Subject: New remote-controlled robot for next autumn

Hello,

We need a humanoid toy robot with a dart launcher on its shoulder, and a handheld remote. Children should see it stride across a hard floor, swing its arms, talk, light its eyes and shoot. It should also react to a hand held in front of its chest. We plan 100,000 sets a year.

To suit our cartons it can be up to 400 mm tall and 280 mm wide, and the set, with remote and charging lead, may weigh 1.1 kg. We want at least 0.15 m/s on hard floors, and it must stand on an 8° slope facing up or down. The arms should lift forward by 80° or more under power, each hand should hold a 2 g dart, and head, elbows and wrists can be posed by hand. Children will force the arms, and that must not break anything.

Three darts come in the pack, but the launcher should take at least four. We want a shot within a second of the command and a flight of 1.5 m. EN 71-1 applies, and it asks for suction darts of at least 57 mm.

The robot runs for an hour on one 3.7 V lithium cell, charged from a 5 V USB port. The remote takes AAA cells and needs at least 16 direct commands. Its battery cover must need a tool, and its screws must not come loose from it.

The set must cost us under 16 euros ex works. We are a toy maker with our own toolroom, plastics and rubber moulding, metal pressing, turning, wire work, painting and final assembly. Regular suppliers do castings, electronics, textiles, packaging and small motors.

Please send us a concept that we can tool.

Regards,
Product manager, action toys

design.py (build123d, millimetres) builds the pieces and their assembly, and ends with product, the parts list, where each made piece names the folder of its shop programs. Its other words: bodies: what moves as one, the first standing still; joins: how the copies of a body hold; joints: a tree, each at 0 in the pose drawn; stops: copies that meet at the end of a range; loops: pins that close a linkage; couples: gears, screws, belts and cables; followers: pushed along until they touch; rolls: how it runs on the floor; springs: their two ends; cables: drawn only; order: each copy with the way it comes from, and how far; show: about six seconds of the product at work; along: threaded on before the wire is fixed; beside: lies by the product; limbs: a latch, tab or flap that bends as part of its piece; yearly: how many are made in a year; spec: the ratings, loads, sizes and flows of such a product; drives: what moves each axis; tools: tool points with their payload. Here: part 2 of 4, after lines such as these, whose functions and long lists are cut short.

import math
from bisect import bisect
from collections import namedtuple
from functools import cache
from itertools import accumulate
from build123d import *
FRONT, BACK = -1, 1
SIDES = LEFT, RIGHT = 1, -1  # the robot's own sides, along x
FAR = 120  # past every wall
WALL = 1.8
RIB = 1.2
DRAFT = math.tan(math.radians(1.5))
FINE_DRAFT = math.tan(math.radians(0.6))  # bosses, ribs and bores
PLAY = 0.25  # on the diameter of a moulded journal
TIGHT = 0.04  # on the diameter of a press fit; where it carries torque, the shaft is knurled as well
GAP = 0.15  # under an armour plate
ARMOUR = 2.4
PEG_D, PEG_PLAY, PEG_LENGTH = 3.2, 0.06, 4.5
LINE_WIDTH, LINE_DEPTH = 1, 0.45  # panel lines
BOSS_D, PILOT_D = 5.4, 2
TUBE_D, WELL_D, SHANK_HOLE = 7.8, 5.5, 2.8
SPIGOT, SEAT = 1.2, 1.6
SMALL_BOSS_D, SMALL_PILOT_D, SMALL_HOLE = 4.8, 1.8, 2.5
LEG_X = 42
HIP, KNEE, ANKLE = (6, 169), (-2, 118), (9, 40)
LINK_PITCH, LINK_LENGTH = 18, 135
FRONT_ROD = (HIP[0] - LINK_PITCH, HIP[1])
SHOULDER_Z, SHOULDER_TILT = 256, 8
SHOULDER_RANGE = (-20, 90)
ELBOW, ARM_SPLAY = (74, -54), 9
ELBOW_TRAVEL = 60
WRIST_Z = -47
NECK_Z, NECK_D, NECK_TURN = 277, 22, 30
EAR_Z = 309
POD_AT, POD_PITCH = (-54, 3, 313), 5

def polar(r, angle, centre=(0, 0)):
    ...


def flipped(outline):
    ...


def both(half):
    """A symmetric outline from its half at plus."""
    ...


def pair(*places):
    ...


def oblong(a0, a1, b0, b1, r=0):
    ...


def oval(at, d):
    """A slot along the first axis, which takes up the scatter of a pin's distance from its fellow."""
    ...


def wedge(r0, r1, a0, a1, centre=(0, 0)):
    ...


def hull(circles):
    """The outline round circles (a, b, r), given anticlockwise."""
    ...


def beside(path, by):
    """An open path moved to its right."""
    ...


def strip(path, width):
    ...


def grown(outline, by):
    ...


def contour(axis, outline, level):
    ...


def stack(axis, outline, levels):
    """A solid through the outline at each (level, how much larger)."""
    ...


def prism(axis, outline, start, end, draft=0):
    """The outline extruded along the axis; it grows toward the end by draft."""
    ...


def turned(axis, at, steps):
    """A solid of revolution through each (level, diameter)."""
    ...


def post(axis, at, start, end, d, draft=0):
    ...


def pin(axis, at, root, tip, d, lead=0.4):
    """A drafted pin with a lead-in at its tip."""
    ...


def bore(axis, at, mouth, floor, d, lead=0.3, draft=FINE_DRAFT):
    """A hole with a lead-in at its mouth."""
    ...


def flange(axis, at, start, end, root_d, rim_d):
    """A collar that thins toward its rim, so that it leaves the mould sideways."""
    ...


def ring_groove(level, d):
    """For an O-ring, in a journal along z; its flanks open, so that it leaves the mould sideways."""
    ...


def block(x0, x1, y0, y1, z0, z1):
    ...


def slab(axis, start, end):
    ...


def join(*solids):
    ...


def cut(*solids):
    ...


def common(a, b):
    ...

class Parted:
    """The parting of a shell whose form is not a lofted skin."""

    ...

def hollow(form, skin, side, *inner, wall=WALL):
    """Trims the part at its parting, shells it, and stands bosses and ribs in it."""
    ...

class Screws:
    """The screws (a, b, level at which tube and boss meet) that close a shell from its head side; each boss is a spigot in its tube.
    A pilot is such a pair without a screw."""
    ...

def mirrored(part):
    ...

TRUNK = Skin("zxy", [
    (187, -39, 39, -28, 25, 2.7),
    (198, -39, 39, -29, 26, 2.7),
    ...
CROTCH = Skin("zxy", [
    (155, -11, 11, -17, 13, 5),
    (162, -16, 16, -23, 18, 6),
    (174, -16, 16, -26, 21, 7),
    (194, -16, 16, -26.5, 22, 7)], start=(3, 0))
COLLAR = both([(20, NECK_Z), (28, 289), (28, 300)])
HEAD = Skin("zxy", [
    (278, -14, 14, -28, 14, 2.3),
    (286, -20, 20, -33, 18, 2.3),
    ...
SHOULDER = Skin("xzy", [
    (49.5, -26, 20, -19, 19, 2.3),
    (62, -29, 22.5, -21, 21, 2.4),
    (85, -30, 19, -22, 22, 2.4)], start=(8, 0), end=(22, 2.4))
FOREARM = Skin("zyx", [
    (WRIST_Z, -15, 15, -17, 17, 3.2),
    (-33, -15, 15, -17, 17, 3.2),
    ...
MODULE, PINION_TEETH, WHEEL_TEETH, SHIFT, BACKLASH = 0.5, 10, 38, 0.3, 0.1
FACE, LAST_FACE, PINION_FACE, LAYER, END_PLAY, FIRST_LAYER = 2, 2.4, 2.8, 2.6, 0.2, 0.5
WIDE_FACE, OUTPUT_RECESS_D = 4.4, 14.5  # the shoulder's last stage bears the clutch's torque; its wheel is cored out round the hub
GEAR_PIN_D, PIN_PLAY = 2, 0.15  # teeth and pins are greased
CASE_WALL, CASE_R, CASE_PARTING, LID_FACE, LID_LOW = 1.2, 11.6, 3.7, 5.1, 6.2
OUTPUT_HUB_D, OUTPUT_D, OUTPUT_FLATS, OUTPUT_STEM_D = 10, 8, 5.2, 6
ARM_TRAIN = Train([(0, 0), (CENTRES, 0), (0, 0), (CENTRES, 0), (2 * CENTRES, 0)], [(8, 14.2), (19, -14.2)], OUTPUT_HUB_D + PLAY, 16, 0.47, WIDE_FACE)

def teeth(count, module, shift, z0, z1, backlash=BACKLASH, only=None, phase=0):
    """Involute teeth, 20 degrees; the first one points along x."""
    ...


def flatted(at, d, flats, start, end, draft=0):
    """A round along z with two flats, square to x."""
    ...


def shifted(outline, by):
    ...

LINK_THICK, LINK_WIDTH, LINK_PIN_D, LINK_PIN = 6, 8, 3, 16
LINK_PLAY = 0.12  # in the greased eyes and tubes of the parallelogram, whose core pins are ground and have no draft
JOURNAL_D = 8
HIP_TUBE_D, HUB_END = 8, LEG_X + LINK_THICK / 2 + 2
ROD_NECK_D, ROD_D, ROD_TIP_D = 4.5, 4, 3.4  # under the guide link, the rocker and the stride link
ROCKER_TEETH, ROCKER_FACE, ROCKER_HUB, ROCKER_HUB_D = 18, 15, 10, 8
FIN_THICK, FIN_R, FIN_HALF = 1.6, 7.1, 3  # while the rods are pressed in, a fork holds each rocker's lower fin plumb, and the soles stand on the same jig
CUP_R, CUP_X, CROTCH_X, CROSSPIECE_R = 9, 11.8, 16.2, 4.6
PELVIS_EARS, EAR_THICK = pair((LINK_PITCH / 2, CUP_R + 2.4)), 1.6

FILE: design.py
@cache
def make_rocker():
    """About z, with its teeth toward +x."""
    with BuildPart() as rocker:
        join(teeth(ROCKER_TEETH, LINK_PITCH / ROCKER_TEETH, 0, -ROCKER_FACE / 2, ROCKER_FACE / 2, 0.15, only=range(-2, 2), phase=90 / ROCKER_TEETH))
        join(turned("z", (0, 0), [(-ROCKER_HUB, ROCKER_HUB_D - 0.4), (0, ROCKER_HUB_D), (ROCKER_HUB, ROCKER_HUB_D - 0.4)]))
        join(stack("z", oblong(-FIN_THICK / 2, FIN_THICK / 2, -FIN_R, FIN_R), [(-FIN_HALF, -0.04), (0, 0), (FIN_HALF, -0.04)]))
        cut(*(prism("z", wedge(4.2, 5.9, -24, 14), s * 1, s * ROCKER_HUB, FINE_DRAFT) for s in SIDES))
        cut(*(turned("z", (0, 0), [(0, ROD_D - TIGHT), (s * ROCKER_FACE / 2, ROD_D - TIGHT), (s * (ROCKER_HUB - 0.3), ROD_D + 0.02), (s * (ROCKER_HUB + 0.1), ROD_D + 0.8)]) for s in SIDES))
    return rocker.part


def gauge_windows():
    """Under the rockers' fins, for the jig's forks."""
    return [prism("x", oblong(y - 2.6, y + 2.6, -CUP_R - 1, 3 - CUP_R), FIN_HALF, -1, FINE_DRAFT) for y in (-LINK_PITCH / 2, LINK_PITCH / 2)]


@cache
def make_crosspiece_half():
    """Its origin lies midway between the hip rods, and its tubes point along +x. Two rings seat the rockers' hubs, and a leg's wires are laid in the notch between the tubes."""
    rods, tube_end = [(s * LINK_PITCH / 2, 0) for s in SIDES], LEG_X - LINK_THICK / 2 - 0.2
    cup = hull([(*at, CUP_R) for at in rods])
    with BuildPart() as half:
        join(prism("x", cup, 0, CUP_X, -FINE_DRAFT), prism("x", hull([(*at, CROSSPIECE_R) for at in rods]), CUP_X - 0.5, CROTCH_X, -FINE_DRAFT))
        join(*(turned("x", at, [(CUP_X, HIP_TUBE_D + 0.5), (tube_end - 0.4, HIP_TUBE_D - 0.05), (tube_end, HIP_TUBE_D - 0.8)]) for at in rods))
        join(post("x", PELVIS_EARS[0], 0, EAR_THICK, 6.6), post("x", PELVIS_EARS[1], 0, 8, 6, -FINE_DRAFT))
        cut(prism("x", grown(cup, -1.4), 0, ROCKER_HUB + 0.2, -FINE_DRAFT))
        join(*(post("x", at, ROCKER_FACE / 2 + 0.3, CUP_X - 0.5, ROCKER_HUB_D + 2.4, FINE_DRAFT) for at in rods))
        cut(*(bore("x", at, ROCKER_FACE / 2 + 0.3, ROCKER_HUB + 0.2, ROCKER_HUB_D) for at in rods))
        cut(*(turned("x", at, [(ROCKER_HUB, d + 0.6), (tube_end - 3, d + LINK_PLAY), (FAR, d + LINK_PLAY)]) for at, d in zip(rods, (ROD_NECK_D, ROD_D))))
        cut(*gauge_windows(), prism("x", oblong(-3.6, 3.6, -2.8, 2 * CROSSPIECE_R, 1.5), CUP_X, CROTCH_X + 1, FINE_DRAFT))
        cut(post("x", PELVIS_EARS[0], -1, 2, SMALL_HOLE), bore("x", PELVIS_EARS[1], 0, 8.5, SMALL_PILOT_D))
    return half.part

# ---------------------------------------------------------------- shoulders
# Along the shoulder axis: gear floor, then the coupling's journal, hexagon and flange.
GEAR_FLOOR, COUPLING_START, HEX_START, FLANGE_START, FLANGE_END = 27, 43, 49.3, 51.6, 53.4
COUPLING_D, HEX_FLATS, FLANGE_D, KEY_HALF = 12, 12.6, 20, 2.5  # the key ends the arm's swing in a notch of the trunk
CLUTCH_D, CLUTCH_R, CLUTCH_TEETH, CLUTCH_THICK, OUTPUT_END = 15.4, 5.8, 6, 2.6, 65
TOOTH_D, TOOTH_HIGH, TOOTH_RAMP = 3.2, 0.6, 30
ARM_DRIVE = Location(Plane((GEAR_FLOOR, 0, 0), x_dir=(0, 0, -1), z_dir=(1, 0, 0)))
ELBOW_PLACE = Pos(ELBOW[0], 0, ELBOW[1]) * Rot(0, -ARM_SPLAY, 0)
UPPER_ARM_X, UPPER_ARM_Y, UPPER_ARM_R, UPPER_ARM_TOP, UPPER_ARM_PEG = 9, 11, 13, 39, 35
SHOULDER_SCREWS = Screws(SHOULDER, BACK, [(61, 14), (75.5, 1)])
SHOULDER_CAP = [(51, 3), (56, -4, 3), (65, -6, 4), (73, -4.5), (80, -7, 1), (82.5, -4), (82, 3), (92, 6), (92, 40), (51, 40)]
CAP_PEGS = [(59, 2), (76, 11.5)]
CAP_DIMPLE = (67.5, 9, 11)
CAP_RIDGE = [(75, 5), (80.5, 5), (93, 8), (93, 18), (77, 21), (73.5, 16.5)]


def hexagon(flats):
    """With corners on the second axis."""
    return [polar(flats / math.sqrt(3), 30 + 60 * k) for k in range(6)]


def clutch_teeth(level, more):
    """Cones with shallow ramps, so that the plate lets go in spite of the friction on its flats."""
    across = lambda depth: TOOTH_D + 2 * (more - depth / math.tan(math.radians(TOOTH_RAMP)))
    return [turned("z", polar(CLUTCH_R, 360 * k / CLUTCH_TEETH), [(level - depth, across(depth)) for depth in (-0.02, TOOTH_HIGH + more)]) for k in range(CLUTCH_TEETH)]


@cache
def make_output_gear():
    """Wheel and shaft in one; the flats drive the clutch plate."""
    along = lambda u: u - GEAR_FLOOR - ARM_TRAIN.level(0)
    hub, step, end = along(COUPLING_START), along(FLANGE_END + CLUTCH_THICK - 0.1), along(OUTPUT_END)
    collar = WIDE_FACE + 0.1
    lands = [(collar, hub, OUTPUT_HUB_D), (hub, step, OUTPUT_D), (step, end, OUTPUT_STEM_D)]
    with BuildPart() as gear:
        join(teeth(WHEEL_TEETH, MODULE, -SHIFT, -END_PLAY, WIDE_FACE), post("z", (0, 0), 1, collar, OUTPUT_RECESS_D + 2))
        cut(post("z", (0, 0), collar, LAST_FACE, OUTPUT_RECESS_D, -DRAFT).cut(post("z", (0, 0), collar, LAST_FACE, OUTPUT_HUB_D, DRAFT)))
        join(*(post("z", (0, 0), start, stop, d, -FINE_DRAFT) for start, stop, d in lands))
        cut(*(prism("z", oblong(s * OUTPUT_FLATS / 2, s * 9, -9, 9), along(FLANGE_END - 0.4), end + 1, FINE_DRAFT) for s in SIDES))
        cut(post("z", (0, 0), -1, 0, 7.5), bore("z", (0, 0), 0, 16, GEAR_PIN_D + PLAY), bore("z", (0, 0), end, end - 11, SMALL_PILOT_D))
    return gear.part


@cache
def make_coupling():
    """Its origin is the middle of its outer face; hexagon and bar turn the shoulder, and the bar's upper end runs on as the key."""
    start, hexed, collar = (level - FLANGE_END for level in (COUPLING_START, HEX_START, FLANGE_START))
    rim = post("z", (0, 0), collar, start, FLANGE_D - 0.2, -FINE_DRAFT)
    with BuildPart() as coupling:
        join(turned("z", (0, 0), [(start, COUPLING_D - 0.9), (start + 0.4, COUPLING_D - 0.18), (collar, COUPLING_D), (collar, FLANGE_D), (0, FLANGE_D)]))
        join(prism("z", [(b, a) for a, b in hexagon(HEX_FLATS)], hexed, -1))
        join(*(common(rim, prism("z", oblong(x0, x1, -KEY_HALF, KEY_HALF), collar, end, -FINE_DRAFT)) for x0, x1, end in ((-FAR, 0, start + 0.6), (0, FAR, hexed))))
        cut(post("z", (0, 0), start - 0.1, 0.1, OUTPUT_D + PLAY, FINE_DRAFT), *clutch_teeth(0, 0.05))
    return coupling.part


@cache
def make_clutch_plate():
    with BuildPart() as plate:
        join(post("z", (0, 0), 0, CLUTCH_THICK, CLUTCH_D), *clutch_teeth(0, 0))
        cut(flatted((0, 0), OUTPUT_D + 0.05, OUTPUT_FLATS + PLAY, -2, FAR))
    return plate.part


def coil(outer, wire, fitted):
    with BuildPart() as spring:
        Cylinder(outer / 2, fitted, align=(Align.CENTER, Align.CENTER, Align.MIN))
        Cylinder(outer / 2 - wire, fitted, align=(Align.CENTER, Align.CENTER, Align.MIN), mode=Mode.SUBTRACT)
    return spring.part


# Greased on its teeth and flats, the clutch slips at 0.17 N m, which only a hand reaches: the motor's limited current gives 0.15.
CLUTCH_COIL = dict(outer=8.8, wire=1, fitted=OUTPUT_END - FLANGE_END - CLUTCH_THICK)


@cache
def make_clutch_spring():
    return coil(**CLUTCH_COIL)


def shoulder_openings(side):
    """For the upper arm, and for the coupling's hexagon and bar."""
    return [
        ELBOW_PLACE * prism("y", oblong(-UPPER_ARM_X - 0.05, UPPER_ARM_X + 0.05, 10, UPPER_ARM_TOP), side * (UPPER_ARM_Y + 0.1), -side, FINE_DRAFT),
        prism("x", hexagon(HEX_FLATS + 0.2), 40, FLANGE_START),
        prism("x", oblong(-KEY_HALF - 0.1, KEY_HALF + 0.1, -FLANGE_D / 2, FLANGE_D / 2), 40, FLANGE_START),
        post("x", (0, 0), FLANGE_END, FLANGE_END + 4, CLUTCH_D + 1),
    ]


def shoulder_half(side):
    peg = (ELBOW_PLACE * Pos(0, 0, UPPER_ARM_PEG)).position
    inner = SHOULDER_SCREWS.bosses(side) + [post("y", (peg.X, peg.Z), side * (UPPER_ARM_Y + 0.15), side * 40, 6.4, FINE_DRAFT)]
    inner.append(prism("y", oblong(FLANGE_END + 0.25, FLANGE_END + 0.25 + RIB, -10.5, 9), 0, side * 30, FINE_DRAFT))
    with BuildPart() as half:
        join(SHOULDER(side))
        hollow(SHOULDER, SHOULDER, side, *inner)
        cut(*shoulder_openings(side), SHOULDER.lines(side, [[(54, -18), (62, -20), (67, -13.5), (71, -7.5)]], start=6))
        join(pin("y", (peg.X, peg.Z), side * (UPPER_ARM_Y + 1), side * (UPPER_ARM_Y - 4), 4))
        cut(*SHOULDER_SCREWS.holes(side), *SHOULDER.peg_holes(side, CAP_PEGS))
    return half.part


@cache
def make_left_shoulder_front():
    return shoulder_half(FRONT)


@cache
def make_left_shoulder_back():
    return shoulder_half(BACK)


@cache
def make_right_shoulder_front():
    return mirrored(make_left_shoulder_front())


@cache
def make_right_shoulder_back():
    return mirrored(make_left_shoulder_back())


def shoulder_cap(side):
    with BuildPart() as cap:
        SHOULDER.plate(side, SHOULDER_CAP, ARMOUR, CAP_PEGS, start=0.05)
        join(SHOULDER.relief(side, CAP_RIDGE, GAP + ARMOUR + 1.1, 0.05).cut(SHOULDER(side, -1)))
        if side == FRONT:
            cut(SHOULDER.sunk(side, [CAP_DIMPLE], -GAP - 1.1))
        else:
            cut(*(post("y", at, 0, 40, WELL_D, FINE_DRAFT) for at, _ in SHOULDER_SCREWS.places))  # for the driver
    return cap.part


@cache
def make_left_front_cap():
    return shoulder_cap(FRONT)


@cache
def make_left_rear_cap():
    return shoulder_cap(BACK)


@cache
def make_right_front_cap():
    return mirrored(make_left_front_cap())


@cache
def make_right_rear_cap():
    return mirrored(make_left_rear_cap())


# ---------------------------------------------------------------- elbows and forearms
LUG_R, LUG_HALF, LUG_WIDE = UPPER_ARM_R + 2.6, 10, 6  # the lug stops the bent elbow, and the slot's rear edge the straight one
UPPER_ARM = [(-UPPER_ARM_R, -UPPER_ARM_R, UPPER_ARM_R), (UPPER_ARM_R, -UPPER_ARM_R, UPPER_ARM_R), (UPPER_ARM_R, 8), (UPPER_ARM_Y, 12),
             (UPPER_ARM_Y, UPPER_ARM_TOP, 3), (-UPPER_ARM_Y, UPPER_ARM_TOP, 3), (-UPPER_ARM_Y, 12), (-UPPER_ARM_R, 8)]
UPPER_ARM_GROOVES = [(UPPER_ARM_Y, 24), (UPPER_ARM_Y, 20), (UPPER_ARM_R, 5), (UPPER_ARM_R, 1)]  # across its front and its back
FOREARM_SCREWS = Screws(FOREARM, -1, [(0, -28)])
ELBOW_SLOT = [(-30, -11), (-6, -11), (UPPER_ARM_R + 0.5, 2), (UPPER_ARM_R + 0.5, 8), (UPPER_ARM_Y - 0.09, 13), (UPPER_ARM_Y - 0.09, 30), (-30, 30)]
CUFF = both([(3, -32), (6, -35), (30, -35), (30, -43.5)])
ELBOW_SEAT, ELBOW_BOSS_D, WRIST_D, WRIST_FLANGE_D = -2, 10.2, 12, 16


def upper_arm_form(side, wall):
    return stack("x", UPPER_ARM, [(-1 if wall else 0, -wall), (UPPER_ARM_X - 2 - wall / 2, -wall - 0.12), (UPPER_ARM_X - wall, -2 - wall / 2)])


def shoulder_peg_hole():
    return post("y", (0, UPPER_ARM_PEG), -20, 20, 4.1)


@cache
def make_upper_arm_half():
    """Two of them, peg to socket, make an upper arm; the elbow is the origin."""
    with BuildPart() as half:
        join(upper_arm_form(1, 0), prism("x", wedge(UPPER_ARM_R - 1, LUG_R, 270 - LUG_HALF, 270 + LUG_HALF), 0, LUG_WIDE, -FINE_DRAFT))
        cut(upper_arm_form(1, WALL))
        cut(*(prism("x", oblong(s * (y - LINE_DEPTH), s * (y + 1), z - LINE_WIDTH / 2, z + LINE_WIDTH / 2), -0.1, UPPER_ARM_X, FINE_DRAFT) for y, z in UPPER_ARM_GROOVES for s in SIDES))
        join(post("x", (0, 0), 0, UPPER_ARM_X - 1, JOURNAL_D + 3.4, FINE_DRAFT), *(post("x", (s * 4.5, 22), 0, UPPER_ARM_X - 1, 5.6, FINE_DRAFT) for s in (1, -1)))
        join(pin("x", (4.5, 22), 1, -3.5, PEG_D))
        cut(bore("x", (-4.5, 22), 0, UPPER_ARM_X - WALL, PEG_D + PEG_PLAY), bore("x", (0, 0), UPPER_ARM_X, -0.5, JOURNAL_D + PLAY), shoulder_peg_hole())
    return half.part


def elbow_slot(side):
    return prism("x", ELBOW_SLOT, side * (UPPER_ARM_X + 0.3), -side, FINE_DRAFT)


def wrist_hole():
    return post("z", (0, 0), WRIST_Z - 3, WRIST_Z + 4, WRIST_D + PLAY)


def forearm_half(side):
    bent = 270 + LUG_HALF + ELBOW_TRAVEL
    inner = FOREARM_SCREWS.bosses(side) + [post("x", (0, 0), side * (UPPER_ARM_X + 0.2), side * 30, ELBOW_BOSS_D, FINE_DRAFT)]
    inner.append(prism("x", wedge(UPPER_ARM_R + 0.5, 24, bent, bent + 10), 0, side * 30, FINE_DRAFT))
    with BuildPart() as half:
        join(FOREARM(side))
        join(FOREARM.relief(side, CUFF, 1.6), FOREARM.relief(side, (0, 0, 17), 1.5))
        hollow(FOREARM, FOREARM, side, *inner)
        cut(elbow_slot(side))
        join(post("x", (0, 0), side * UPPER_ARM_X, side * (UPPER_ARM_X + 1), ELBOW_BOSS_D - 0.1), pin("x", (0, 0), side * (UPPER_ARM_X + 0.5), side * 0.3, JOURNAL_D))
        if side > 0:
            cut(bore("x", (0, 0), 0.3, 19, PILOT_D + 0.1), FOREARM.sunk(side, [(0, 0, 12)], -0.8))
        else:
            cut(turned("x", (0, 0), [(1, SHANK_HOLE), (ELBOW_SEAT, SHANK_HOLE), (ELBOW_SEAT, 5.3), (-30, 5.3 + 60 * FINE_DRAFT)]))
        cut(FOREARM.lines(side, [[(-12.5, -33), (-13.5, -12), (-10, 10)], [(12.5, -33), (14.5, -12), (13, 10)]], start=UPPER_ARM_X + 1))
        cut(wrist_hole(), *FOREARM_SCREWS.holes(side))
    return half.part


@cache
def make_left_outer_forearm():
    return forearm_half(1)


@cache
def make_left_inner_forearm():
    return forearm_half(-1)


@cache
def make_right_outer_forearm():
    return mirrored(make_left_outer_forearm())


@cache
def make_right_inner_forearm():
    return mirrored(make_left_inner_forearm())


# ---------------------------------------------------------------- hands
# The wrist is the origin and the back of the hand faces +x. Rows: z, half width, height, chamfer.
# The knuckles are facets and nicks
HAND_BACK = [(-0.3, 13, 13, 5), (-6, 16.5, 16, 6), (-19, 17, 16.5, 4)]
PALM = [(-0.3, 13, 8, 3), (-6, 16.5, 10, 4), (-19, 17, 8, 4)]
FINGER_WIDTH, FINGER_THICK = 7, 7
FINGER = [(14, -15), (15, -27), (8.5, -39.5)]
FINGER_TIPS = [(-10.5, 12), (-3.5, 14.5), (3.5, 14.5), (10.5, 12)]  # y, length of the last joint
THUMB, THUMB_Y = [(-6, -6), (-17, -13), (-22, -22), (-20.5, -30), (-15.5, -35)], -9
THUMB_WIDTH, THUMB_THICK, THUMB_BALL = 8, 6, [(0, -8), (-7, -9), (-15.5, -15), (-18, -21.5), (-15.2, -22), (0, -19.2)]
HAND_SCREW, HAND_WALL, FINGER_SEAT = (0, -9), 1.6, 12.5
NECK_LENGTH, WRIST_RING = WALL + 0.5, 1


def facets(rows, side, wall):
    sections = []
    for k, (z, half, high, corner) in enumerate(rows):
        ends = {0: -1, len(rows) - 1: 1}.get(k, 0)
        y, h, c = half - wall, high - wall, corner - 0.6 * wall
        points = both([(y, -1 if wall else 0), (y - DRAFT * h, h - c), (y - c, h)])
        sections.append(Wire.make_polygon([(side * x, v, z + ends * (wall + DRAFT * x)) for v, x in points]))
    return Solid.make_loft(sections, ruled=True)


def hand_form(side, wall):
    """One half of the hand with its half of the flanged wrist."""
    neck = post("z", (0, 0), -4, NECK_LENGTH + 1 + 4 * wall, WRIST_D - 2.5 * wall)
    if not wall:
        neck = neck.fuse(flange("z", (0, 0), NECK_LENGTH - 0.15, NECK_LENGTH + 2, WRIST_D - 5, WRIST_FLANGE_D)).cut(ring_groove(WRIST_RING, WRIST_D))
    return facets(HAND_BACK if side > 0 else PALM, side, wall).fuse(neck.cut(slab("x", -side * bool(wall), -side * FAR)))


def digit(path, y, width, thick, sense):
    """A finger behind its back line, chamfered, with a nick at each knuckle."""
    stations = [(0, 0, 0), *(s for k in range(1, len(path) - 1) for s in ((k - 1, 0.86, 0), (k, 0, 0.7), (k, 0.12, 0))), (len(path) - 2, 1, 0)]
    sections = []
    for k, t, nick in stations:
        ring = []
        for half, depth in ((width / 2 + 0.4, thick), (width / 2 - 0.5, 2.6), (width / 2 - 1.7, nick)):
            a, b = beside(path, sense * depth)[k:k + 2]
            ring.append((a[0] + (b[0] - a[0]) * t, half, a[1] + (b[1] - a[1]) * t))
        sections.append(Wire.make_polygon([(x, y + h, z) for x, h, z in ring] + [(x, y - h, z) for x, h, z in reversed(ring)]))
    return Solid.make_loft(sections, ruled=True)


def coring(path, y, half, z0, z1, sense, start):
    """The pocket behind a finger's back, drafted toward the grip."""
    line = beside(path, sense * 2.2)
    return common(prism("y", [*line, (start, line[-1][1]), (start, line[0][1])], y - 9, y + 9), prism("x", oblong(y - half, y + half, z0, z1), sense * 24, start, FINE_DRAFT))


def finger_path(length):
    return [*FINGER, polar(length, 207, FINGER[-1])]


def finger_pockets():
    return [coring(finger_path(length), y, 1.4, -39.4, -18, 1, -12) for y, length in FINGER_TIPS]


def thumb_pocket():
    return coring(THUMB, THUMB_Y, 1.9, -31.5, -11, -1, 1)


FINGER_ROOF = [(0, -16.6), (FINGER_SEAT - 1, -15.8), (20, -16.3)]  # inside the hand
FINGER_GRIP = [*(knuckles := beside(finger_path(10), FINGER_THICK)[:3]), polar(17, 218, knuckles[2])]  # the inner line, which thins the tips
FINGER_CROOK = [polar(-1, 218, FINGER_GRIP[2]), FINGER_GRIP[3], (-12, -30)]


@cache
def make_fingers():
    with BuildPart() as fingers:
        join(*(digit(finger_path(length), y, FINGER_WIDTH, FINGER_THICK, 1) for y, length in FINGER_TIPS))
        join(block(8, FINGER_SEAT - 1, -10.9, 10.9, -16.6, -15))
        cut(*finger_pockets())
        cut(prism("y", [*FINGER_ROOF, (20, -10), (0, -10)], -20, 20), prism("y", FINGER_CROOK, -20, 20))
        join(prism("x", [(-11, -16.6), (11, -16.6), (5, -4, 2), (-5, -4, 2)], FINGER_SEAT - 3, FINGER_SEAT))
        cut(post("x", HAND_SCREW, 0, FAR, BOSS_D + 0.3))
    return fingers.part


def knuckle_slot():
    return Solid.make_loft([contour("x", oblong(-half, half, -22, top), level) for level, half, top in ((-1, 14.85, -15.85), (11, 14.7, -16), (14.7, 13.6, -16.1))], ruled=True)


@cache
def make_hand_back():
    with BuildPart() as back:
        join(hand_form(1, 0))
        cut(hand_form(1, HAND_WALL))
        join(turned("x", HAND_SCREW, [(-SPIGOT, BOSS_D - 0.8), (0.35 - SPIGOT, BOSS_D - 0.1), (FINGER_SEAT, BOSS_D + 0.2), (FINGER_SEAT, 7.5), (15.2, 7.5)]))
        cut(knuckle_slot(), bore("x", HAND_SCREW, -SPIGOT, 13, PILOT_D))
    return back.part


@cache
def make_left_palm():
    with BuildPart() as palm:
        join(hand_form(-1, 0), digit(THUMB, THUMB_Y, THUMB_WIDTH, THUMB_THICK, -1))
        join(common(prism("y", THUMB_BALL, -20, 0), prism("x", oblong(THUMB_Y - THUMB_WIDTH / 2 - 0.4, THUMB_Y + THUMB_WIDTH / 2 + 0.4, -30, 0), -24, 0, FINE_DRAFT)))
        cut(hand_form(-1, HAND_WALL), thumb_pocket())
        join(post("x", HAND_SCREW, 0, -8.5, TUBE_D, FINE_DRAFT))
        cut(turned("x", HAND_SCREW, [(0.1, WELL_D), (-SPIGOT, WELL_D), (-SPIGOT, SHANK_HOLE), (-SPIGOT - SEAT, SHANK_HOLE), (-SPIGOT - SEAT, WELL_D), (-12, WELL_D + 0.2)]))
    return palm.part


@cache
def make_right_palm():
    return mirrored(make_left_palm())

# ---------------------------------------------------------------- trunk
# Outlines on the chest are (x, z)
SENSORS = [(x, 258) for x in (-17.5, 0, 17.5)]
SENSOR_D, SENSOR_NOSE = 7.4, 4
SENSOR_FLANGE_D, SENSOR_FLANGE, SENSOR_SEAT, SENSOR_TUBE_Y = 8.6, 1.5, -35.6, -27.4
RECEIVER_HIGH, PIPE_D, SLEEVE_WALL, SLEEVE_ROOM = 4, (3.8, 3.4), 1, 9
MODE_BUTTON, MODE_BUTTON_D = (0, 239.5), 19
POWER_BUTTON, POWER_CAP = (0, 215), oblong(-6.75, 6.75, -5, 5, 4.5)
BUTTON_BOSS = both([(7, 250), (12.5, 243), (12.5, 235), (7, 227)])
CHEST_PLATE = both([(7.6, 251), (13.4, 243.4), (13.4, 238), (20, 235), (30, 231.5, 3), (40, 235, 4), (45.5, 246, 4), (45.5, 262),
                    (43, 276, 1), (26, 275.5), (24, 268), (19, 271.5), (7, 271.5), (5, 269.5)])
CHEST_LOBE = [(26.8, 274.8), (25, 267.5), (30, 264, 1), (39, 264.5), (43.8, 267), (42.3, 275.2)]
CHEST_BOW = [(15.5, 246), (24, 241.5), (38, 245), (43, 250.5), (37, 248.5), (25, 246.5), (17, 250)]
CHEST_PEGS = pair((27, 241), (33, 269))
CHEST_PEG_ROOM, CHEST_SLOT_DEPTH = 0.4, 3.2  # a hole and a slot for the lower pegs locate the plate; gap-filling ABS cement takes up the upper pegs' room
CHEST_DIMPLES = [(*at, 11) for at in pair((35, 257))]
WAIST_TRIM = [(8.5, 209), (18, 209), (26, 218), (30.5, 216.5), (33, 206), (25, 201), (19, 198.5), (8.5, 196)]
WAIST_PEGS = [(14, 203), (26, 208)]
BELT = both([(8, 188), (40, 188), (45, 190), (45, 203.5), (33.5, 204.6), (25.4, 199.8), (19.2, 197.4), (8, 195)])
BUCKLE = both([(5, 188.2), (7.5, 191), (7.5, 208.5)])
BELLY = both([(8, 221), (12, 219), (25, 229), (28, 230.5), (20, 233.8), (12, 236)])
BELLY_LINES = [[(29, 225), (36, 229), (42, 233)], [(28, 222), (35, 219.5)], [(10, 211.5), (17, 211.5), (26, 223)]]
BELT_LINES, CROTCH_LINE = [[(29, 196.5), (37, 197.5)], [(15, 189.5), (11, 194)]], [(13, 185), (11, 176), (11, 168), (8.5, 161)]
TRUNK_SCREWS = Screws(TRUNK, BACK, [(*at, -6) for at in pair((36, 279.5), (28.5, 213))] + [(*at, -3) for at in pair((27, 195))])
BOARD_Y, BOARD_Z, BOARD_SIZE, BOARD_THICK = -19.4, 238, (46, 62), 1.6  # the rear face
BOARD_HOLES = [(-18.5, 247), (18.5, 247), (0, 224.5)]
CELL_SIZE, CELL_AT = (42, 7, 25), (0, 15, 205)  # 600 mAh pouch
PAD_SIZE, PAD_Z, PAD_SQUEEZE, CELL_CLAMP = (20, 3, 14), 200, 1, (8, 5)  # a rib of the trunk's front presses this foam on the cell
PAD_AT = (0, CELL_AT[1] - (CELL_SIZE[1] + PAD_SIZE[1]) / 2, PAD_Z)
KEY_PAD, KEY_PADS = 44.5, {FRONT: (5.6, 8.4), BACK: (-KEY_HALF - 2.8, 0.8)}  # ribs on which the key lands
NECK_FLANGE_D, NECK_LUG, NECK_RING = 27, (4, 17.5), NECK_Z - 1.05
PACK_Y, PACK_BOSSES, PACK_LEADS, PACK_LEADS_D = 31, pair((20, 272), (14, 243)), (0, 260), 15


def shoulder_place(side):
    return Pos(0, 0, SHOULDER_Z) * Rot(0, -side * SHOULDER_TILT, 0)


def shared(side):
    """Turns a left arm's piece round for the right arm."""
    return Rot(0, 0, 90 - 90 * side)


@cache
def trunk_form(side, wall):
    return TRUNK(side, wall).fuse(CROTCH(side, wall)).cut(prism("y", grown(COLLAR, wall), 0, side * 50, DRAFT).fuse(prism("y", grown(COLLAR, wall), 0, -side * 20)))


def gearbox_cradle(side):
    """Crossed ribs that the left shoulder gearbox lies in."""
    lid, low = GEAR_FLOOR + ARM_TRAIN.top + CASE_WALL + 0.1, -ARM_TRAIN.motor[0]
    rib = lambda u0, u1, z0, z1, level: prism("y", oblong(u0, u1, z0, z1), side * level, side * 44, FINE_DRAFT)
    saddles = [rib(GEAR_FLOOR + 1, GEAR_FLOOR + 1 + RIB, z0, z1, 5) for z0, z1 in ((-2, 14), (low - 14, low - 2))]
    room = ARM_DRIVE * prism("z", grown(ARM_TRAIN.outline(ARM_TRAIN.motor), 0.05), -CASE_WALL, LID_FACE)
    stops = [rib(u0, u1, -RIB / 2, RIB / 2, level)
             for u0, u1, level in ((GEAR_FLOOR - 3.2, GEAR_FLOOR - CASE_WALL - 0.2, 7), (GEAR_FLOOR - 3, lid + 2, CASE_R + 0.1), (lid + 0.1, HEX_START, 7))]
    return [saddle.cut(room) for saddle in saddles] + stops


def key_notch(side):
    """The room in which the coupling's key swings."""
    r, lean = FLANGE_D / 2 + 0.4, 90 - SHOULDER_RANGE[0]
    flank = polar(KEY_HALF, lean + 90)
    rim = [polar(r, a) for a in range(0, lean + 15, 15)]
    return prism("x", [(0, -KEY_HALF - 0.12), (r, -KEY_HALF), *rim, polar(r, lean, flank), flank], side * (COUPLING_START - END_PLAY), side * 60)

def trunk_openings():
    """For the neck, the shoulder couplings, and the crosspiece, which the slots' round ends clamp."""
    r, rise = CROSSPIECE_R - TIGHT, 0.2
    end = lambda y, up: (y + math.copysign(r, y), HIP[1] + up * r * (1 - rise / abs(y)), r - 0.02)
    slot = [end(FRONT_ROD[0], -1), (0, HIP[1] - r - rise), end(HIP[0], -1), end(HIP[0], 1), (0, HIP[1] + r + rise), end(FRONT_ROD[0], 1)]
    return [
        post("z", (0, 0), NECK_Z - 4, NECK_Z + 4, NECK_D + PLAY),
        *(shoulder_place(s) * post("x", (0, 0), s * (COUPLING_START - 0.5), s * 60, COUPLING_D + PLAY).fuse(key_notch(s)) for s in SIDES),
        *(prism("x", slot, s * 10, s * (CROTCH_X + 1)) for s in SIDES),
    ]


def trunk_fittings(side):
    cradles = [shoulder_place(s) * shared(s) * rib for s in SIDES for rib in gearbox_cradle(side * s)]
    pads = [shoulder_place(s) * prism("y", oblong(*sorted((s * KEY_PAD, s * 54)), *KEY_PADS[side]), side * 3, side * 30, FINE_DRAFT) for s in SIDES]
    return TRUNK_SCREWS.bosses(side) + cradles + pads


def power_outline(more):
    return shifted(grown(POWER_CAP, more), POWER_BUTTON)


BUTTON_STOPS = {MODE_BUTTON: -35, POWER_BUTTON: -27.2}  # y of the guides' ends


def button_guides():
    return [post("y", MODE_BUTTON, BUTTON_STOPS[MODE_BUTTON] + 0.1, -50, MODE_BUTTON_D + 0.3, FINE_DRAFT), prism("y", power_outline(0.15), BUTTON_STOPS[POWER_BUTTON] + 0.1, -50, FINE_DRAFT)]


def chest_slot(more=0):
    """For the chest plate's lower right peg."""
    at = CHEST_PEGS[1]
    level = TRUNK.reach(FRONT, at)
    return prism("y", oval(at, PEG_D + PEG_PLAY + 2 * more), level - 2 * PEG_LENGTH, level + CHEST_SLOT_DEPTH, -FINE_DRAFT)


@cache
def make_trunk_front():
    inner = trunk_fittings(FRONT) + [post("y", at, BOARD_Y - BOARD_THICK, -60, SMALL_BOSS_D, FINE_DRAFT) for at in BOARD_HOLES]
    inner += [post("y", at, SENSOR_TUBE_Y, -60, SENSOR_FLANGE_D + 2.6, FINE_DRAFT) for at in SENSORS]
    (half, high), crest = CELL_CLAMP, PAD_AT[1] - PAD_SIZE[1] / 2 + PAD_SQUEEZE
    webs = [(-half, half, -0.5, 0.5), *((s * half - 0.5, s * half + 0.5, -high, high) for s in SIDES)]
    inner += [prism("y", shifted(oblong(*web), (0, PAD_Z)), crest, -40, FINE_DRAFT) for web in webs]
    inner += [post("y", MODE_BUTTON, BUTTON_STOPS[MODE_BUTTON], -60, MODE_BUTTON_D + 3, FINE_DRAFT), prism("y", power_outline(1.5), BUTTON_STOPS[POWER_BUTTON], -60, FINE_DRAFT)]
    with BuildPart() as front:
        join(trunk_form(FRONT, 0))
        join(TRUNK.relief(FRONT, BELT, 1.1), TRUNK.relief(FRONT, BELLY, 0.9))
        join(TRUNK.relief(FRONT, BUCKLE, 1.9), TRUNK.relief(FRONT, BUTTON_BOSS, 2.2), TRUNK.relief(FRONT, power_outline(2), 1.3))
        hollow(trunk_form, TRUNK, FRONT, *inner)
        cut(TRUNK.lines(FRONT, [*BELLY_LINES, *map(flipped, BELLY_LINES)]), CROTCH.lines(FRONT, [[(-8.5, 166), (8.5, 166)], CROTCH_LINE, flipped(CROTCH_LINE)]))
        cut(TRUNK.sunk(FRONT, [strip(line, LINE_WIDTH) for line in (*BELT_LINES, *map(flipped, BELT_LINES))], LINE_DEPTH - 1.1))
        cut(*button_guides(), *(bore("y", at, BOARD_Y - BOARD_THICK, BOARD_Y - 12, SMALL_PILOT_D) for at in BOARD_HOLES))
        cut(*(turned("y", at, [(-20, SENSOR_FLANGE_D + 0.5), (SENSOR_SEAT, SENSOR_FLANGE_D + PEG_PLAY), (SENSOR_SEAT, SENSOR_D + 0.1), (-50, SENSOR_D + 0.42)]) for at in SENSORS))
        cut(*trunk_openings(), *TRUNK_SCREWS.holes(FRONT), *TRUNK.peg_holes(FRONT, CHEST_PEGS[:1] + pair(*WAIST_PEGS)))
        cut(chest_slot(), *TRUNK.peg_holes(FRONT, CHEST_PEGS[2:], CHEST_PEG_ROOM))
    return front.part


@cache
def make_trunk_back():
    stop = NECK_LUG[0] * math.cos(math.radians(NECK_TURN)) + NECK_LUG[1] * math.sin(math.radians(NECK_TURN))
    (wide, thick, high), (_, y, z) = CELL_SIZE, CELL_AT
    inner = trunk_fittings(BACK) + [prism("y", oblong(s * (stop + 0.04), s * (stop + WALL), NECK_Z - 4.5, NECK_Z - 0.5), 10.5, 40, FINE_DRAFT) for s in SIDES]
    inner += [post("y", at, 21, 60, BOSS_D, FINE_DRAFT) for at in PACK_BOSSES]
    for x in (-12, 12):  # the cell's tray
        inner.append(prism("y", oblong(x - WALL / 2, x + WALL / 2, z - high / 2 - 2, z + high / 2 + 2), y + thick / 2, 40, FINE_DRAFT))
        inner += [prism("y", oblong(x - WALL / 2 + 0.1, x + WALL / 2 - 0.1, z + s * (high / 2 + 0.2), z + s * (high / 2 + 1.9)), y - thick / 2, y + thick / 2 + 1, FINE_DRAFT) for s in SIDES]
    inner += [prism("y", oblong(s * (wide / 2 + 0.3), s * (wide / 2 + 0.3 + WALL), z - 5, z + 3), y - thick / 2, 40, FINE_DRAFT) for s in SIDES]
    with BuildPart() as back:
        join(trunk_form(BACK, 0))
        join(TRUNK.relief(BACK, oblong(-45, 45, 188, 203.5), 1.1), *(post("y", at, PACK_Y, 22, 7, DRAFT) for at in PACK_BOSSES))
        hollow(trunk_form, TRUNK, BACK, *inner)
        cut(*(bore("y", at, PACK_Y, 20.5, PILOT_D) for at in PACK_BOSSES), post("y", PACK_LEADS, 20, 40, PACK_LEADS_D))
        cut(*trunk_openings(), *TRUNK_SCREWS.holes(BACK))
    return back.part


@cache
def make_chest_plate():
    with BuildPart() as plate:
        TRUNK.plate(FRONT, CHEST_PLATE, 2, CHEST_PEGS)
        join(*(TRUNK.relief(FRONT, outline, 3).cut(TRUNK(FRONT, -1)) for outline in (CHEST_LOBE, flipped(CHEST_LOBE), CHEST_BOW, flipped(CHEST_BOW), (*SENSORS[0], 12), (*SENSORS[2], 12))))
        cut(TRUNK.sunk(FRONT, CHEST_DIMPLES, -GAP - 1))
        cut(*(turned("y", at, [(-30, SENSOR_D), (level + 0.8, SENSOR_D + 0.3), (level - 4, SENSOR_D + 6)]) for at in SENSORS for level in [TRUNK.reach(FRONT, at, -GAP - 2)]))
    return plate.part


@cache
def make_left_waist_trim():
    with BuildPart() as trim:
        TRUNK.plate(FRONT, WAIST_TRIM, 1.1, WAIST_PEGS)
    return trim.part


@cache
def make_right_waist_trim():
    return mirrored(make_left_waist_trim())


WINDOW_STEPS = [(-SENSOR_FLANGE, SENSOR_FLANGE_D), (0, SENSOR_FLANGE_D), (0, SENSOR_D), (SENSOR_NOSE - 0.4, SENSOR_D - 0.08), (SENSOR_NOSE, SENSOR_D - 1.2)]
SENSOR_DEPTH = BOARD_Y - BOARD_THICK - SENSOR_SEAT


@cache
def make_sensor_window():
    with BuildPart() as window:
        join(turned("z", (0, 0), WINDOW_STEPS))
        cut(post("z", (0, 0), -SENSOR_FLANGE, SENSOR_NOSE - 1.3, SENSOR_D - 2.4, -DRAFT))
    return window.part


@cache
def make_receiver_window():
    """A light pipe: it leads what falls on its face, from any side, down to the receiver's lens."""
    with BuildPart() as window:
        join(turned("z", (0, 0), WINDOW_STEPS))
        cut(post("z", (0, 0), -SENSOR_FLANGE, SENSOR_NOSE - 1.3, SENSOR_D - 1.9, -FINE_DRAFT))
        join(turned("z", (0, 0), [(RECEIVER_HIGH + 0.3 - SENSOR_DEPTH, PIPE_D[1]), (SENSOR_NOSE - 1, PIPE_D[0])]))
    return window.part


SLEEVE_STEP = BOARD_Y - BOARD_THICK - SENSOR_TUBE_Y - 0.4


@cache
def make_sensor_sleeve():
    """Black, it reaches from the board, at its origin, to a window's flange, and keeps the emitters' light from the receiver."""
    wide, neck, end = SLEEVE_ROOM + 2 * SLEEVE_WALL, SENSOR_FLANGE_D - 0.1, SENSOR_DEPTH - SENSOR_FLANGE - 0.05
    with BuildPart() as sleeve:
        join(turned("z", (0, 0), [(0, wide), (SLEEVE_STEP, wide - 0.15), (SLEEVE_STEP, neck), (end - 0.4, neck - 0.15), (end, neck - 0.8)]))
        cut(turned("z", (0, 0), [(-0.1, SLEEVE_ROOM), (SLEEVE_STEP - 2, SLEEVE_ROOM - 0.1), (SLEEVE_STEP - 0.7, neck - 2 * SLEEVE_WALL), (end + 0.1, neck - 2 * SLEEVE_WALL - 0.2)]))
    return sleeve.part


TACT_BODY, TACT_HEIGHT, TACT_TRAVEL = 3.5, 5, 0.3  # 6 x 6 x 5 push switch
TACT_TOP, BUTTON_SLACK = BOARD_Y - BOARD_THICK - TACT_HEIGHT, 0.4  # at rest a button stands clear of its switch


def button_stem(button, end):
    """A cross that presses the switch's plunger."""
    tip = BUTTON_STOPS[button] - TACT_TOP + BUTTON_SLACK
    return [Rot(0, 0, a) * prism("z", oblong(-2.2, 2.2, -0.6, 0.6), tip, end, FINE_DRAFT) for a in (0, 90)]


@cache
def make_mode_button():
    """Its origin is on the face of its flange, and z points out of the chest."""
    r, height = MODE_BUTTON_D / 2, 9
    with BuildPart() as button:
        with BuildSketch(Plane.XZ):
            with BuildLine():
                Polyline((1.5, height), (0, height), (0, height - 1.6), (3.5, height - 1.6), (r - 1.8, height - 2.6), (r - 1.6, -RIB),
                         (r + RIB, -RIB), (r + RIB, 0), (r, 0), (r - 0.15, height - 2), (r - 1.2, height - 1))
                RadiusArc((r - 1.2, height - 1), (1.5, height), -35)
            make_face()
        revolve(axis=Axis.Z)
        join(*button_stem(MODE_BUTTON, height - 1))
    return button.part


@cache
def make_power_button():
    with BuildPart() as button:
        join(stack("z", POWER_CAP, [(0, 0), (6.8, -0.1), (7.6, -0.9)]), prism("z", grown(POWER_CAP, RIB), -RIB, 0))
        cut(prism("z", grown(POWER_CAP, -1.4), -RIB, 6, -DRAFT))
        join(*button_stem(POWER_BUTTON, 6.5))
    return button.part


# ---------------------------------------------------------------- head
VISOR_WINDOW = both([(5, 301.5), (8.5, 298, 1), (17, 298, 2), (18.5, 317, 1.5), (13, 319, 1), (10.5, 316.5)])
MOUTH_GUARD = both([(5.5, 281), (5.5, 289), (3.5, 294)])
VISOR_PEGS = pair((6, 294.5))
HEAD_SCREWS = Screws(HEAD, BACK, [(0, 331.5), *((*at, -4) for at in pair((12.5, 286)))])
EAR_D, EAR_X, EAR_STEM_D = 22, 26, 8
DOME_R, DOME_X, DOME_WALL, DOME_ARC, DOME_TRAVEL = 38, 27.8, 1.4, (23, 97), 35.5
DOME_STOP = [polar(r, a, (0, EAR_Z)) for r, a in ((30.6, 90), (32.8, 90), (33.5, 180 - DOME_ARC[1]), (DOME_R - 0.4, 180 - DOME_ARC[1]), (DOME_R - 0.9, 78), (30, 62))]
SPEAKER_D, SPEAKER_AT, SPEAKER_Y = 27, (0, 310), 17
LAMP_Y, LAMP_HOLES = -18, pair((10, 323.5))


@cache
def head_form(side, wall):
    x, d = EAR_X - wall, EAR_D - 2 * wall
    neck = post("z", (0, 0), NECK_Z - 3.6 - 3 * wall, NECK_Z + 6, NECK_D - 2 * wall)
    return HEAD(side, wall).fuse(flange("x", (0, EAR_Z), -x - 0.3, x + 0.3, 5, d), neck)


def visor_opening():
    return HEAD.through(FRONT, VISOR_WINDOW, 12, FINE_DRAFT)


def ear_hole():
    return post("x", (0, EAR_Z), -40, 40, EAR_STEM_D + PEG_PLAY)


def head_half(side):
    inner = HEAD_SCREWS.bosses(side)
    if side == FRONT:
        inner += [post("y", at, LAMP_Y, -50, SMALL_BOSS_D, FINE_DRAFT) for at in LAMP_HOLES]
        inner += [pin("y", at, level - 3, level + 5, PEG_D) for at in VISOR_PEGS for level in [HEAD.reach(side, at, WALL)]]
    else:
        seat = [(0, SPEAKER_D + 0.1), (SPEAKER_Y, SPEAKER_D + 0.1), (SPEAKER_Y, SPEAKER_D - 1), (51, SPEAKER_D - 2.8)]
        inner.append(post("y", SPEAKER_AT, SPEAKER_Y - 2, 50, SPEAKER_D + 2.4, DRAFT).cut(turned("y", SPEAKER_AT, seat)))
    with BuildPart() as half:
        join(head_form(side, 0), flange("z", (0, 0), NECK_Z - 4.4, NECK_Z - WALL - 0.05, NECK_D - 5, NECK_FLANGE_D))
        join(HEAD.relief(side, both([(6, 328), (9, 332), (9, 360)]), 1.6))  # crest
        if side == FRONT:
            join(HEAD.relief(side, grown(VISOR_WINDOW, 2.4), 1), HEAD.relief(side, both([(7, 280.2), (8.5, 290), (5, 297)]), 1.2))
            join(HEAD.relief(side, MOUTH_GUARD, 2.6))
        else:
            join(prism("y", oblong(-NECK_LUG[0], NECK_LUG[0], NECK_Z - 3.8, NECK_Z - WALL - 0.5), NECK_LUG[1], 12, FINE_DRAFT))
            join(common(prism("x", DOME_STOP, -2, 2), prism("y", oblong(-1.6, 1.6, EAR_Z, EAR_Z + 50), 0, 20, -DRAFT)))
        hollow(head_form, HEAD, side, *inner)
        if side == FRONT:
            cheek = [(9, 282), (14.5, 287.5), (17.5, 293.5)]
            cut(visor_opening(), HEAD.sunk(side, [oblong(-3.5, 3.5, z, z + 1.1) for z in (285.5, 288.3)], -1.8), HEAD.lines(side, [cheek, flipped(cheek)]))
            cut(*(bore("y", at, LAMP_Y, LAMP_Y - 7, SMALL_PILOT_D) for at in LAMP_HOLES))
        else:
            cut(*(post("y", polar(r, a, SPEAKER_AT), 18, 40, 1.8) for r, count in ((0, 1), (4.5, 6), (9, 10)) for a in range(0, 360, 360 // count)))  # grille
        cut(ear_hole(), ring_groove(NECK_RING, NECK_D), *HEAD_SCREWS.holes(side))
    return half.part


@cache
def make_head_front():
    return head_half(FRONT)


@cache
def make_head_back():
    return head_half(BACK)


VISOR, VISOR_BACK = oblong(-25, 25, 291, 320.4), -19.1


@cache
def make_visor():
    """A hole and a slot take the head's pegs."""
    (hole, slot), start = VISOR_PEGS, HEAD.reach(FRONT, VISOR_PEGS[0], WALL) - 3
    with BuildPart() as visor:
        join(common(HEAD(FRONT, WALL + 0.1), HEAD.through(FRONT, VISOR, -VISOR_BACK, FINE_DRAFT)))
        cut(HEAD(FRONT, WALL + 1.5), post("y", hole, start, -10, PEG_D + PEG_PLAY, -FINE_DRAFT), prism("y", oval(slot, PEG_D + PEG_PLAY), start, -10, -FINE_DRAFT))
    return visor.part


def dome_form(wall):
    """About x, with the middle of its arc along z."""
    x, r = DOME_X - wall + 0.3, DOME_R - wall
    arch = [(x * math.cos(t), 11 + (r - 11) * math.sin(t)) for t in (math.radians(a) for a in range(15, 90, 15))]
    points = [Vector(a, 0, -b) for a, b in [(x, 11), *arch, (0, r), *flipped(arch), (-x, 11)]]
    section = Wire([Edge.make_spline(points, tangents=[(0, 0, -1), (0, 0, 1)]), *Wire.make_polygon([points[-1], (-x, 0, 0), (x, 0, 0), points[0]], close=False).edges()])
    cheeks = prism("z", oblong(wall - DOME_X - 0.12, DOME_X - wall + 0.12, -60, 60), -12, 50, -FINE_DRAFT)
    return common(Solid.revolve(Face(section), 360, Axis.X), cheeks)


DOME_HALF_ARC = (DOME_ARC[1] - DOME_ARC[0]) / 2
DOME_EYE_R = 10
DOME_PROFILE = [(*polar(DOME_EYE_R * math.sqrt(2), 225), DOME_EYE_R), (*polar(DOME_EYE_R * math.sqrt(2), 315), DOME_EYE_R), (DOME_EYE_R, 3), polar(22, 84 - DOME_HALF_ARC),
                polar(48, 92 - DOME_HALF_ARC), (0, 70), polar(48, 88 + DOME_HALF_ARC), polar(22, 96 + DOME_HALF_ARC), (-DOME_EYE_R, 3)]


@cache
def make_dome():
    with BuildPart() as dome:
        join(common(dome_form(0), prism("x", DOME_PROFILE, -40, 40)))
        cut(dome_form(DOME_WALL), post("x", (0, 0), -FAR, FAR, EAR_STEM_D + PLAY))
    return dome.part


WRIST_RING_D, NECK_RING_D, DOME_RING_D = 10.5, 20.5, 10  # O-rings' bores
DOME_CORD, EAR_GROOVE, EAR_GROOVE_WIDTH = 1.5, 1.15, 2


@cache
def make_o_ring(inside, cord):
    with BuildPart() as ring:
        Torus((inside + cord) / 2, cord / 2)
    return ring.part


@cache
def make_ear_cap():
    """Its origin is on the dome's cheek, on which it presses an O-ring."""
    with BuildPart() as cap:
        join(turned("z", (0, 0), [(-6, EAR_STEM_D - 1), (-5.6, EAR_STEM_D - 0.2), (-2.9, EAR_STEM_D), (0.1, EAR_STEM_D), (0.1, 19), (1.4, 19), (2.8, 15), (2.8, 11), (2.2, 10)]))
        cut(post("z", (0, 0), -7, 0.4, EAR_STEM_D - 3.2, -FINE_DRAFT))
        cut(post("z", (0, 0), -1, EAR_GROOVE, DOME_RING_D + DOME_CORD + EAR_GROOVE_WIDTH).cut(post("z", (0, 0), -1, 2, DOME_RING_D + DOME_CORD - EAR_GROOVE_WIDTH)))
    return cap.part


# ---------------------------------------------------------------- launcher
# In the pod, y runs back from the muzzle ring and z points to the striker.
POD_PLACE, POD_LEVEL = Pos(POD_AT) * Rot(-POD_PITCH, 0, 0), Rot(POD_PITCH, 0, 0)
POD_TAIL = [(57, 38.6), (65, 35.6), (69, 27), (70.2, 2)]  # y, diameter
POD_PROFILE = [(-4.4, 31), (-4, 39), (-2.5, 42.6), (19, 42.6), (21, 40.4), (24, 40.4), (24.5, 41.6), (26.5, 41.6), (27, 40.4), (44, 40.4), (46, 38.6), *POD_TAIL]
POD_ROOM = [(-2.3, 34), (-2.1, 39), (18.5, 39), (20.5, 36.8), (34, 36.9), (43.5, 36.8), (45.5, 35), (56.7, 35), (63.9, 32.3), (67.3, 25.4), (68.4, 2)]
POD_FOOT, POD_FOOT_Y, POD_NECK_D = -28, 43, 12
DRUM_D, DRUM_FRONT, DRUM_REAR, DRUM_FLANGE_D, DRUM_FLANGE = 36, -8, 14, 38.8, (-1.8, 0)
GATE_FLAT = 0.6  # on the flange, so that the gate's stub clears the pod
DRUM_HUB, DRUM_SPOKE = (7, 4), (3, 15.2)  # the ring and the ridges on its face
BORES, BORE_R, DRUM_AT = 5, 10.5, 12  # the next bore stands DRUM_AT before the striker
CAM_LIFT, CAM_FLAT, CAM_RAMP, CAM_R = 7.3, 14, 50, 15.7  # the cam, the striker's guides and the drum's journals and flange are greased
DART_D, DART_LENGTH, CUP_D = 5, 58, 11  # EN 71-1 allows no suction dart under 57 mm
DART_TAIL, BLADE, KEYWAY = 1, (1.2, 3.8), 10  # only the dart's flat tail, no nail or stick, reaches the striker through the slit at a bore's end
DART_SLOT, DART_BARB = (1.4, 16), 0.4  # the tail is split, and its prongs latch behind the slit
STRIKER_HALF, STRIKER_Z, STRIKER_STROKE, STRIKER_HEAD, STRIKER_NOSE = 1.5, 11.5, 7, (8.5, 16), (3.2, 18)
STRIKER_COLLAR, STRIKER_FRAME, STRIKER_WING = 2.4, (7, 16), 8
DRUM_RIB, STOP_RIB, MOTOR_RIB, SPRING_RIB = 11.8, 25.6, 46, 54  # y of the pod's ribs
GEARMOTOR_Y, GEARMOTOR_SIZE, GEARMOTOR_BOX = 24, (12, 27, 10), 12  # N20
JAW_R, JAW_D, JAW_ROOT_D, JAW_TIP, JAW_DISC = 4.6, 2.8, 3.8, 0, 2  # the drum's clutch slips at 0.19 N m, and cocking takes 0.11
SPLINE_R, SPLINE_D, SPLINE_END, SPLINE_CUP_D = 6.3, 2, 1.5, 13
INDEX_AT, INDEX_SIZE, INDEX_TRAVEL, INDEX_PRESSED = (6.7, 38.2, STRIKER_Z), (5, 5, 4), 2, 1.2  # the switch that the cocked striker presses
HOSE_D = 4
FERRULE_D, FERRULE, POD_FERRULE = 6, 2, 68.1  # crimped on each end of the hose, behind the wall
SIGHT_Z, SIGHT_D = 22, 7
POD_RIBS, POD_RIB_Y, POD_RIB_D = (-4.5, 0, 4.5), (29, 42), 42  # along each flank


@cache
def pod_form(side, wall):
    shrunk = [(y + wall * ((y < 0) - (y > 66)), max(d - 2 * wall, 2)) for y, d in POD_PROFILE]
    barrel = turned("y", (0, 0), POD_ROOM if wall == WALL else shrunk)
    foot = stack("x", oblong(POD_FOOT_Y - 12 + wall, POD_FOOT_Y + 12 - wall, POD_FOOT + 0.1 + wall, -12, 0),
                 [(-side * 2, 0), (side * (7.5 - wall / 2), -0.2), (side * (9.5 - wall), -1.7 + wall / 2)])
    neck = post("z", (0, POD_FOOT_Y), POD_FOOT - 3.6 - 3 * wall, POD_FOOT + 4, POD_NECK_D - 2 * wall)
    return barrel.fuse(POD_LEVEL * foot, POD_LEVEL * neck)


POD = Parted(pod_form, "x")
POD_SCREWS = Screws(POD, -1, [(26, -12), (60, -5)])


def pod_seats(side):
    """For the drum, the gearmotor, the striker, the hose, and the sight's bore."""
    w, length, h = GEARMOTOR_SIZE
    seat = lambda y0, y1, z0, z1, half: prism("x", oblong(y0, y1, z0, z1), side * half, -side, FINE_DRAFT)
    return [
        post("y", (0, 0), -10, 5, DRUM_D + PLAY), post("y", (0, 0), DRUM_RIB - 1, DRUM_RIB + 2, DRUM_D),
        post("y", (0, 0), GEARMOTOR_Y - 3, GEARMOTOR_Y + 0.2, 4.4), post("y", (0, 0), POD_FERRULE - 2, POD_FERRULE + 4, HOSE_D + 0.1),
        seat(GEARMOTOR_Y + 0.3, GEARMOTOR_Y + length - 1, -h / 2 - 0.03, h / 2 + 0.03, w / 2 + 0.05),
        *(seat(y - 1, y + 3, low - 0.15, high + 0.15, STRIKER_HALF + 0.15) for y, (low, high) in ((STOP_RIB, STRIKER_HEAD), (SPRING_RIB, STRIKER_FRAME))),
        turned("y", (0, SIGHT_Z + 0.4), [(30, SIGHT_D - 3.4), (41, SIGHT_D - 3.4), (42, 0.4)]),
    ]


def index_cradle():
    """Two cheeks, two lips and a floor for the switch."""
    (x, y, z), (wide, long, high) = INDEX_AT, INDEX_SIZE
    rib = lambda y0, y1, z0, z1, start: prism("x", oblong(y0, y1, z + z0, z + z1), start, 30, FINE_DRAFT)
    cheeks = [rib(y, y + long, *sorted((s * (high / 2 + 0.08), s * (high / 2 + 1.1))), x - wide / 2) for s in SIDES]
    lips = [rib(y0, y0 + 1, -high / 2 - 1, high / 2 + 1, x + wide / 2 - 0.9) for y0 in (y - 1.05, y + long + 0.05)]
    return [*cheeks, *lips, rib(y - 0.5, y + long + 0.5, -0.5, 0.5, x + wide / 2)]


def pod_half(side):
    length = GEARMOTOR_SIZE[1]
    across = lambda y, z0, z1, thick=RIB: prism("x", oblong(y, y + thick, z0, z1), 0, side * 30, FINE_DRAFT)
    inner = POD_SCREWS.bosses(side) + [across(DRUM_FLANGE[1] + 0.45, -25, 25), across(DRUM_RIB, -25, 25), across(STOP_RIB, -10, 25, WALL - 0.03), across(SPRING_RIB + 0.03, 5.6, 25)]
    inner += [across(GEARMOTOR_Y - RIB - 0.1, -11, 6), across(MOTOR_RIB, -10, 6.5), across(GEARMOTOR_Y + length + 0.1, -7, -1)]
    guide = INDEX_AT[1] + (INDEX_SIZE[1] + 0.2 if side > 0 else 0)
    inner.append(prism("x", oblong(guide, SPRING_RIB + 0.5, STRIKER_Z - RIB / 2, STRIKER_Z + RIB / 2), side * 3.5, side * 30, FINE_DRAFT))  # keeps the spring straight
    inner += index_cradle() if side > 0 else []
    with BuildPart() as half:
        join(pod_form(side, 0), POD_LEVEL * prism("x", oblong(POD_FOOT_Y - 8, POD_FOOT_Y + 8, POD_FOOT - 3.9, POD_FOOT - WALL - 0.25), 0, side * 8, -FINE_DRAFT))
        join(turned("y", (0, SIGHT_Z), [(37.7, 2), (38, SIGHT_D - 0.4), (39, SIGHT_D + 1), (42, SIGHT_D + 1), (43, SIGHT_D), (62, SIGHT_D), (63, SIGHT_D - 2)]),
             prism("x", oblong(44.5, 60, 16, SIGHT_Z), -2.5, 2.5))
        join(*(common(post("y", (0, 0), 0, FAR, POD_RIB_D), prism("x", oblong(*POD_RIB_Y, z - 0.9, z + 0.9, 0.8), side * 18.5, side * 22, -DRAFT)) for z in POD_RIBS))
        hollow(pod_form, POD, side, *inner)
        cut(*pod_seats(side), *POD_SCREWS.holes(side))
    return half.part


@cache
def make_pod_inner_half():
    return pod_half(1)


@cache
def make_pod_outer_half():
    return pod_half(-1)


# The drum turns clockwise, seen from the front. Angles are from +x, and a bore fires at 90.
BORE_ANGLES = [90 + 360 * k / BORES for k in range(BORES)]
LUG_SPAN = math.degrees(math.asin(STRIKER_HALF / CAM_R))


def drum_socket():
    """For the gearmotor's D shaft."""
    return turned("y", (0, 0), [(DRUM_REAR, 2.91), (GEARMOTOR_Y - 4.3, 3.04), (GEARMOTOR_Y - 1.9, 3.5)]).cut(prism("y", oblong(-5, 5, 1, 5), DRUM_REAR - 1, GEARMOTOR_Y, -FINE_DRAFT))


@cache
def make_drum_clutch():
    """Five tapered, springy jaws lie between the splines of the drum, and give way when a hand holds or turns it."""
    root = DRUM_REAR - JAW_DISC
    jaw = [(root, JAW_ROOT_D), (SPLINE_END, JAW_D + 2 * FINE_DRAFT * (SPLINE_END - JAW_TIP)), (JAW_TIP + 0.3, JAW_D), (JAW_TIP, JAW_D - 0.6)]
    with BuildPart() as clutch:
        join(post("y", (0, 0), root, DRUM_REAR, 2 * JAW_R + JAW_ROOT_D + 0.2), post("y", (0, 0), GEARMOTOR_Y - 2, root, 6.6, FINE_DRAFT))
        join(*(turned("y", polar(JAW_R, a), jaw) for a in BORE_ANGLES))
        cut(drum_socket())
    return clutch.part


def keyways(more=0):
    """The slit at the end of each bore, behind a funnel that turns the dart's tail into it."""
    thick, wide = (BLADE[0] + 0.2) / 2, (BLADE[1] + 0.2) / 2
    mouth = DRUM_REAR - KEYWAY
    section = lambda y, half, long: contour("y", oblong(BORE_R - long - more, BORE_R + long + more, -half - more, half + more), y)
    slit = Solid.make_loft([section(mouth - 0.1, 1.45, wide + 0.11), section(mouth + 2, thick + 0.08, wide + 0.08), section(DRUM_REAR + 0.1, thick, wide)], ruled=True)
    return [Rot(0, -a, 0) * slit for a in BORE_ANGLES]
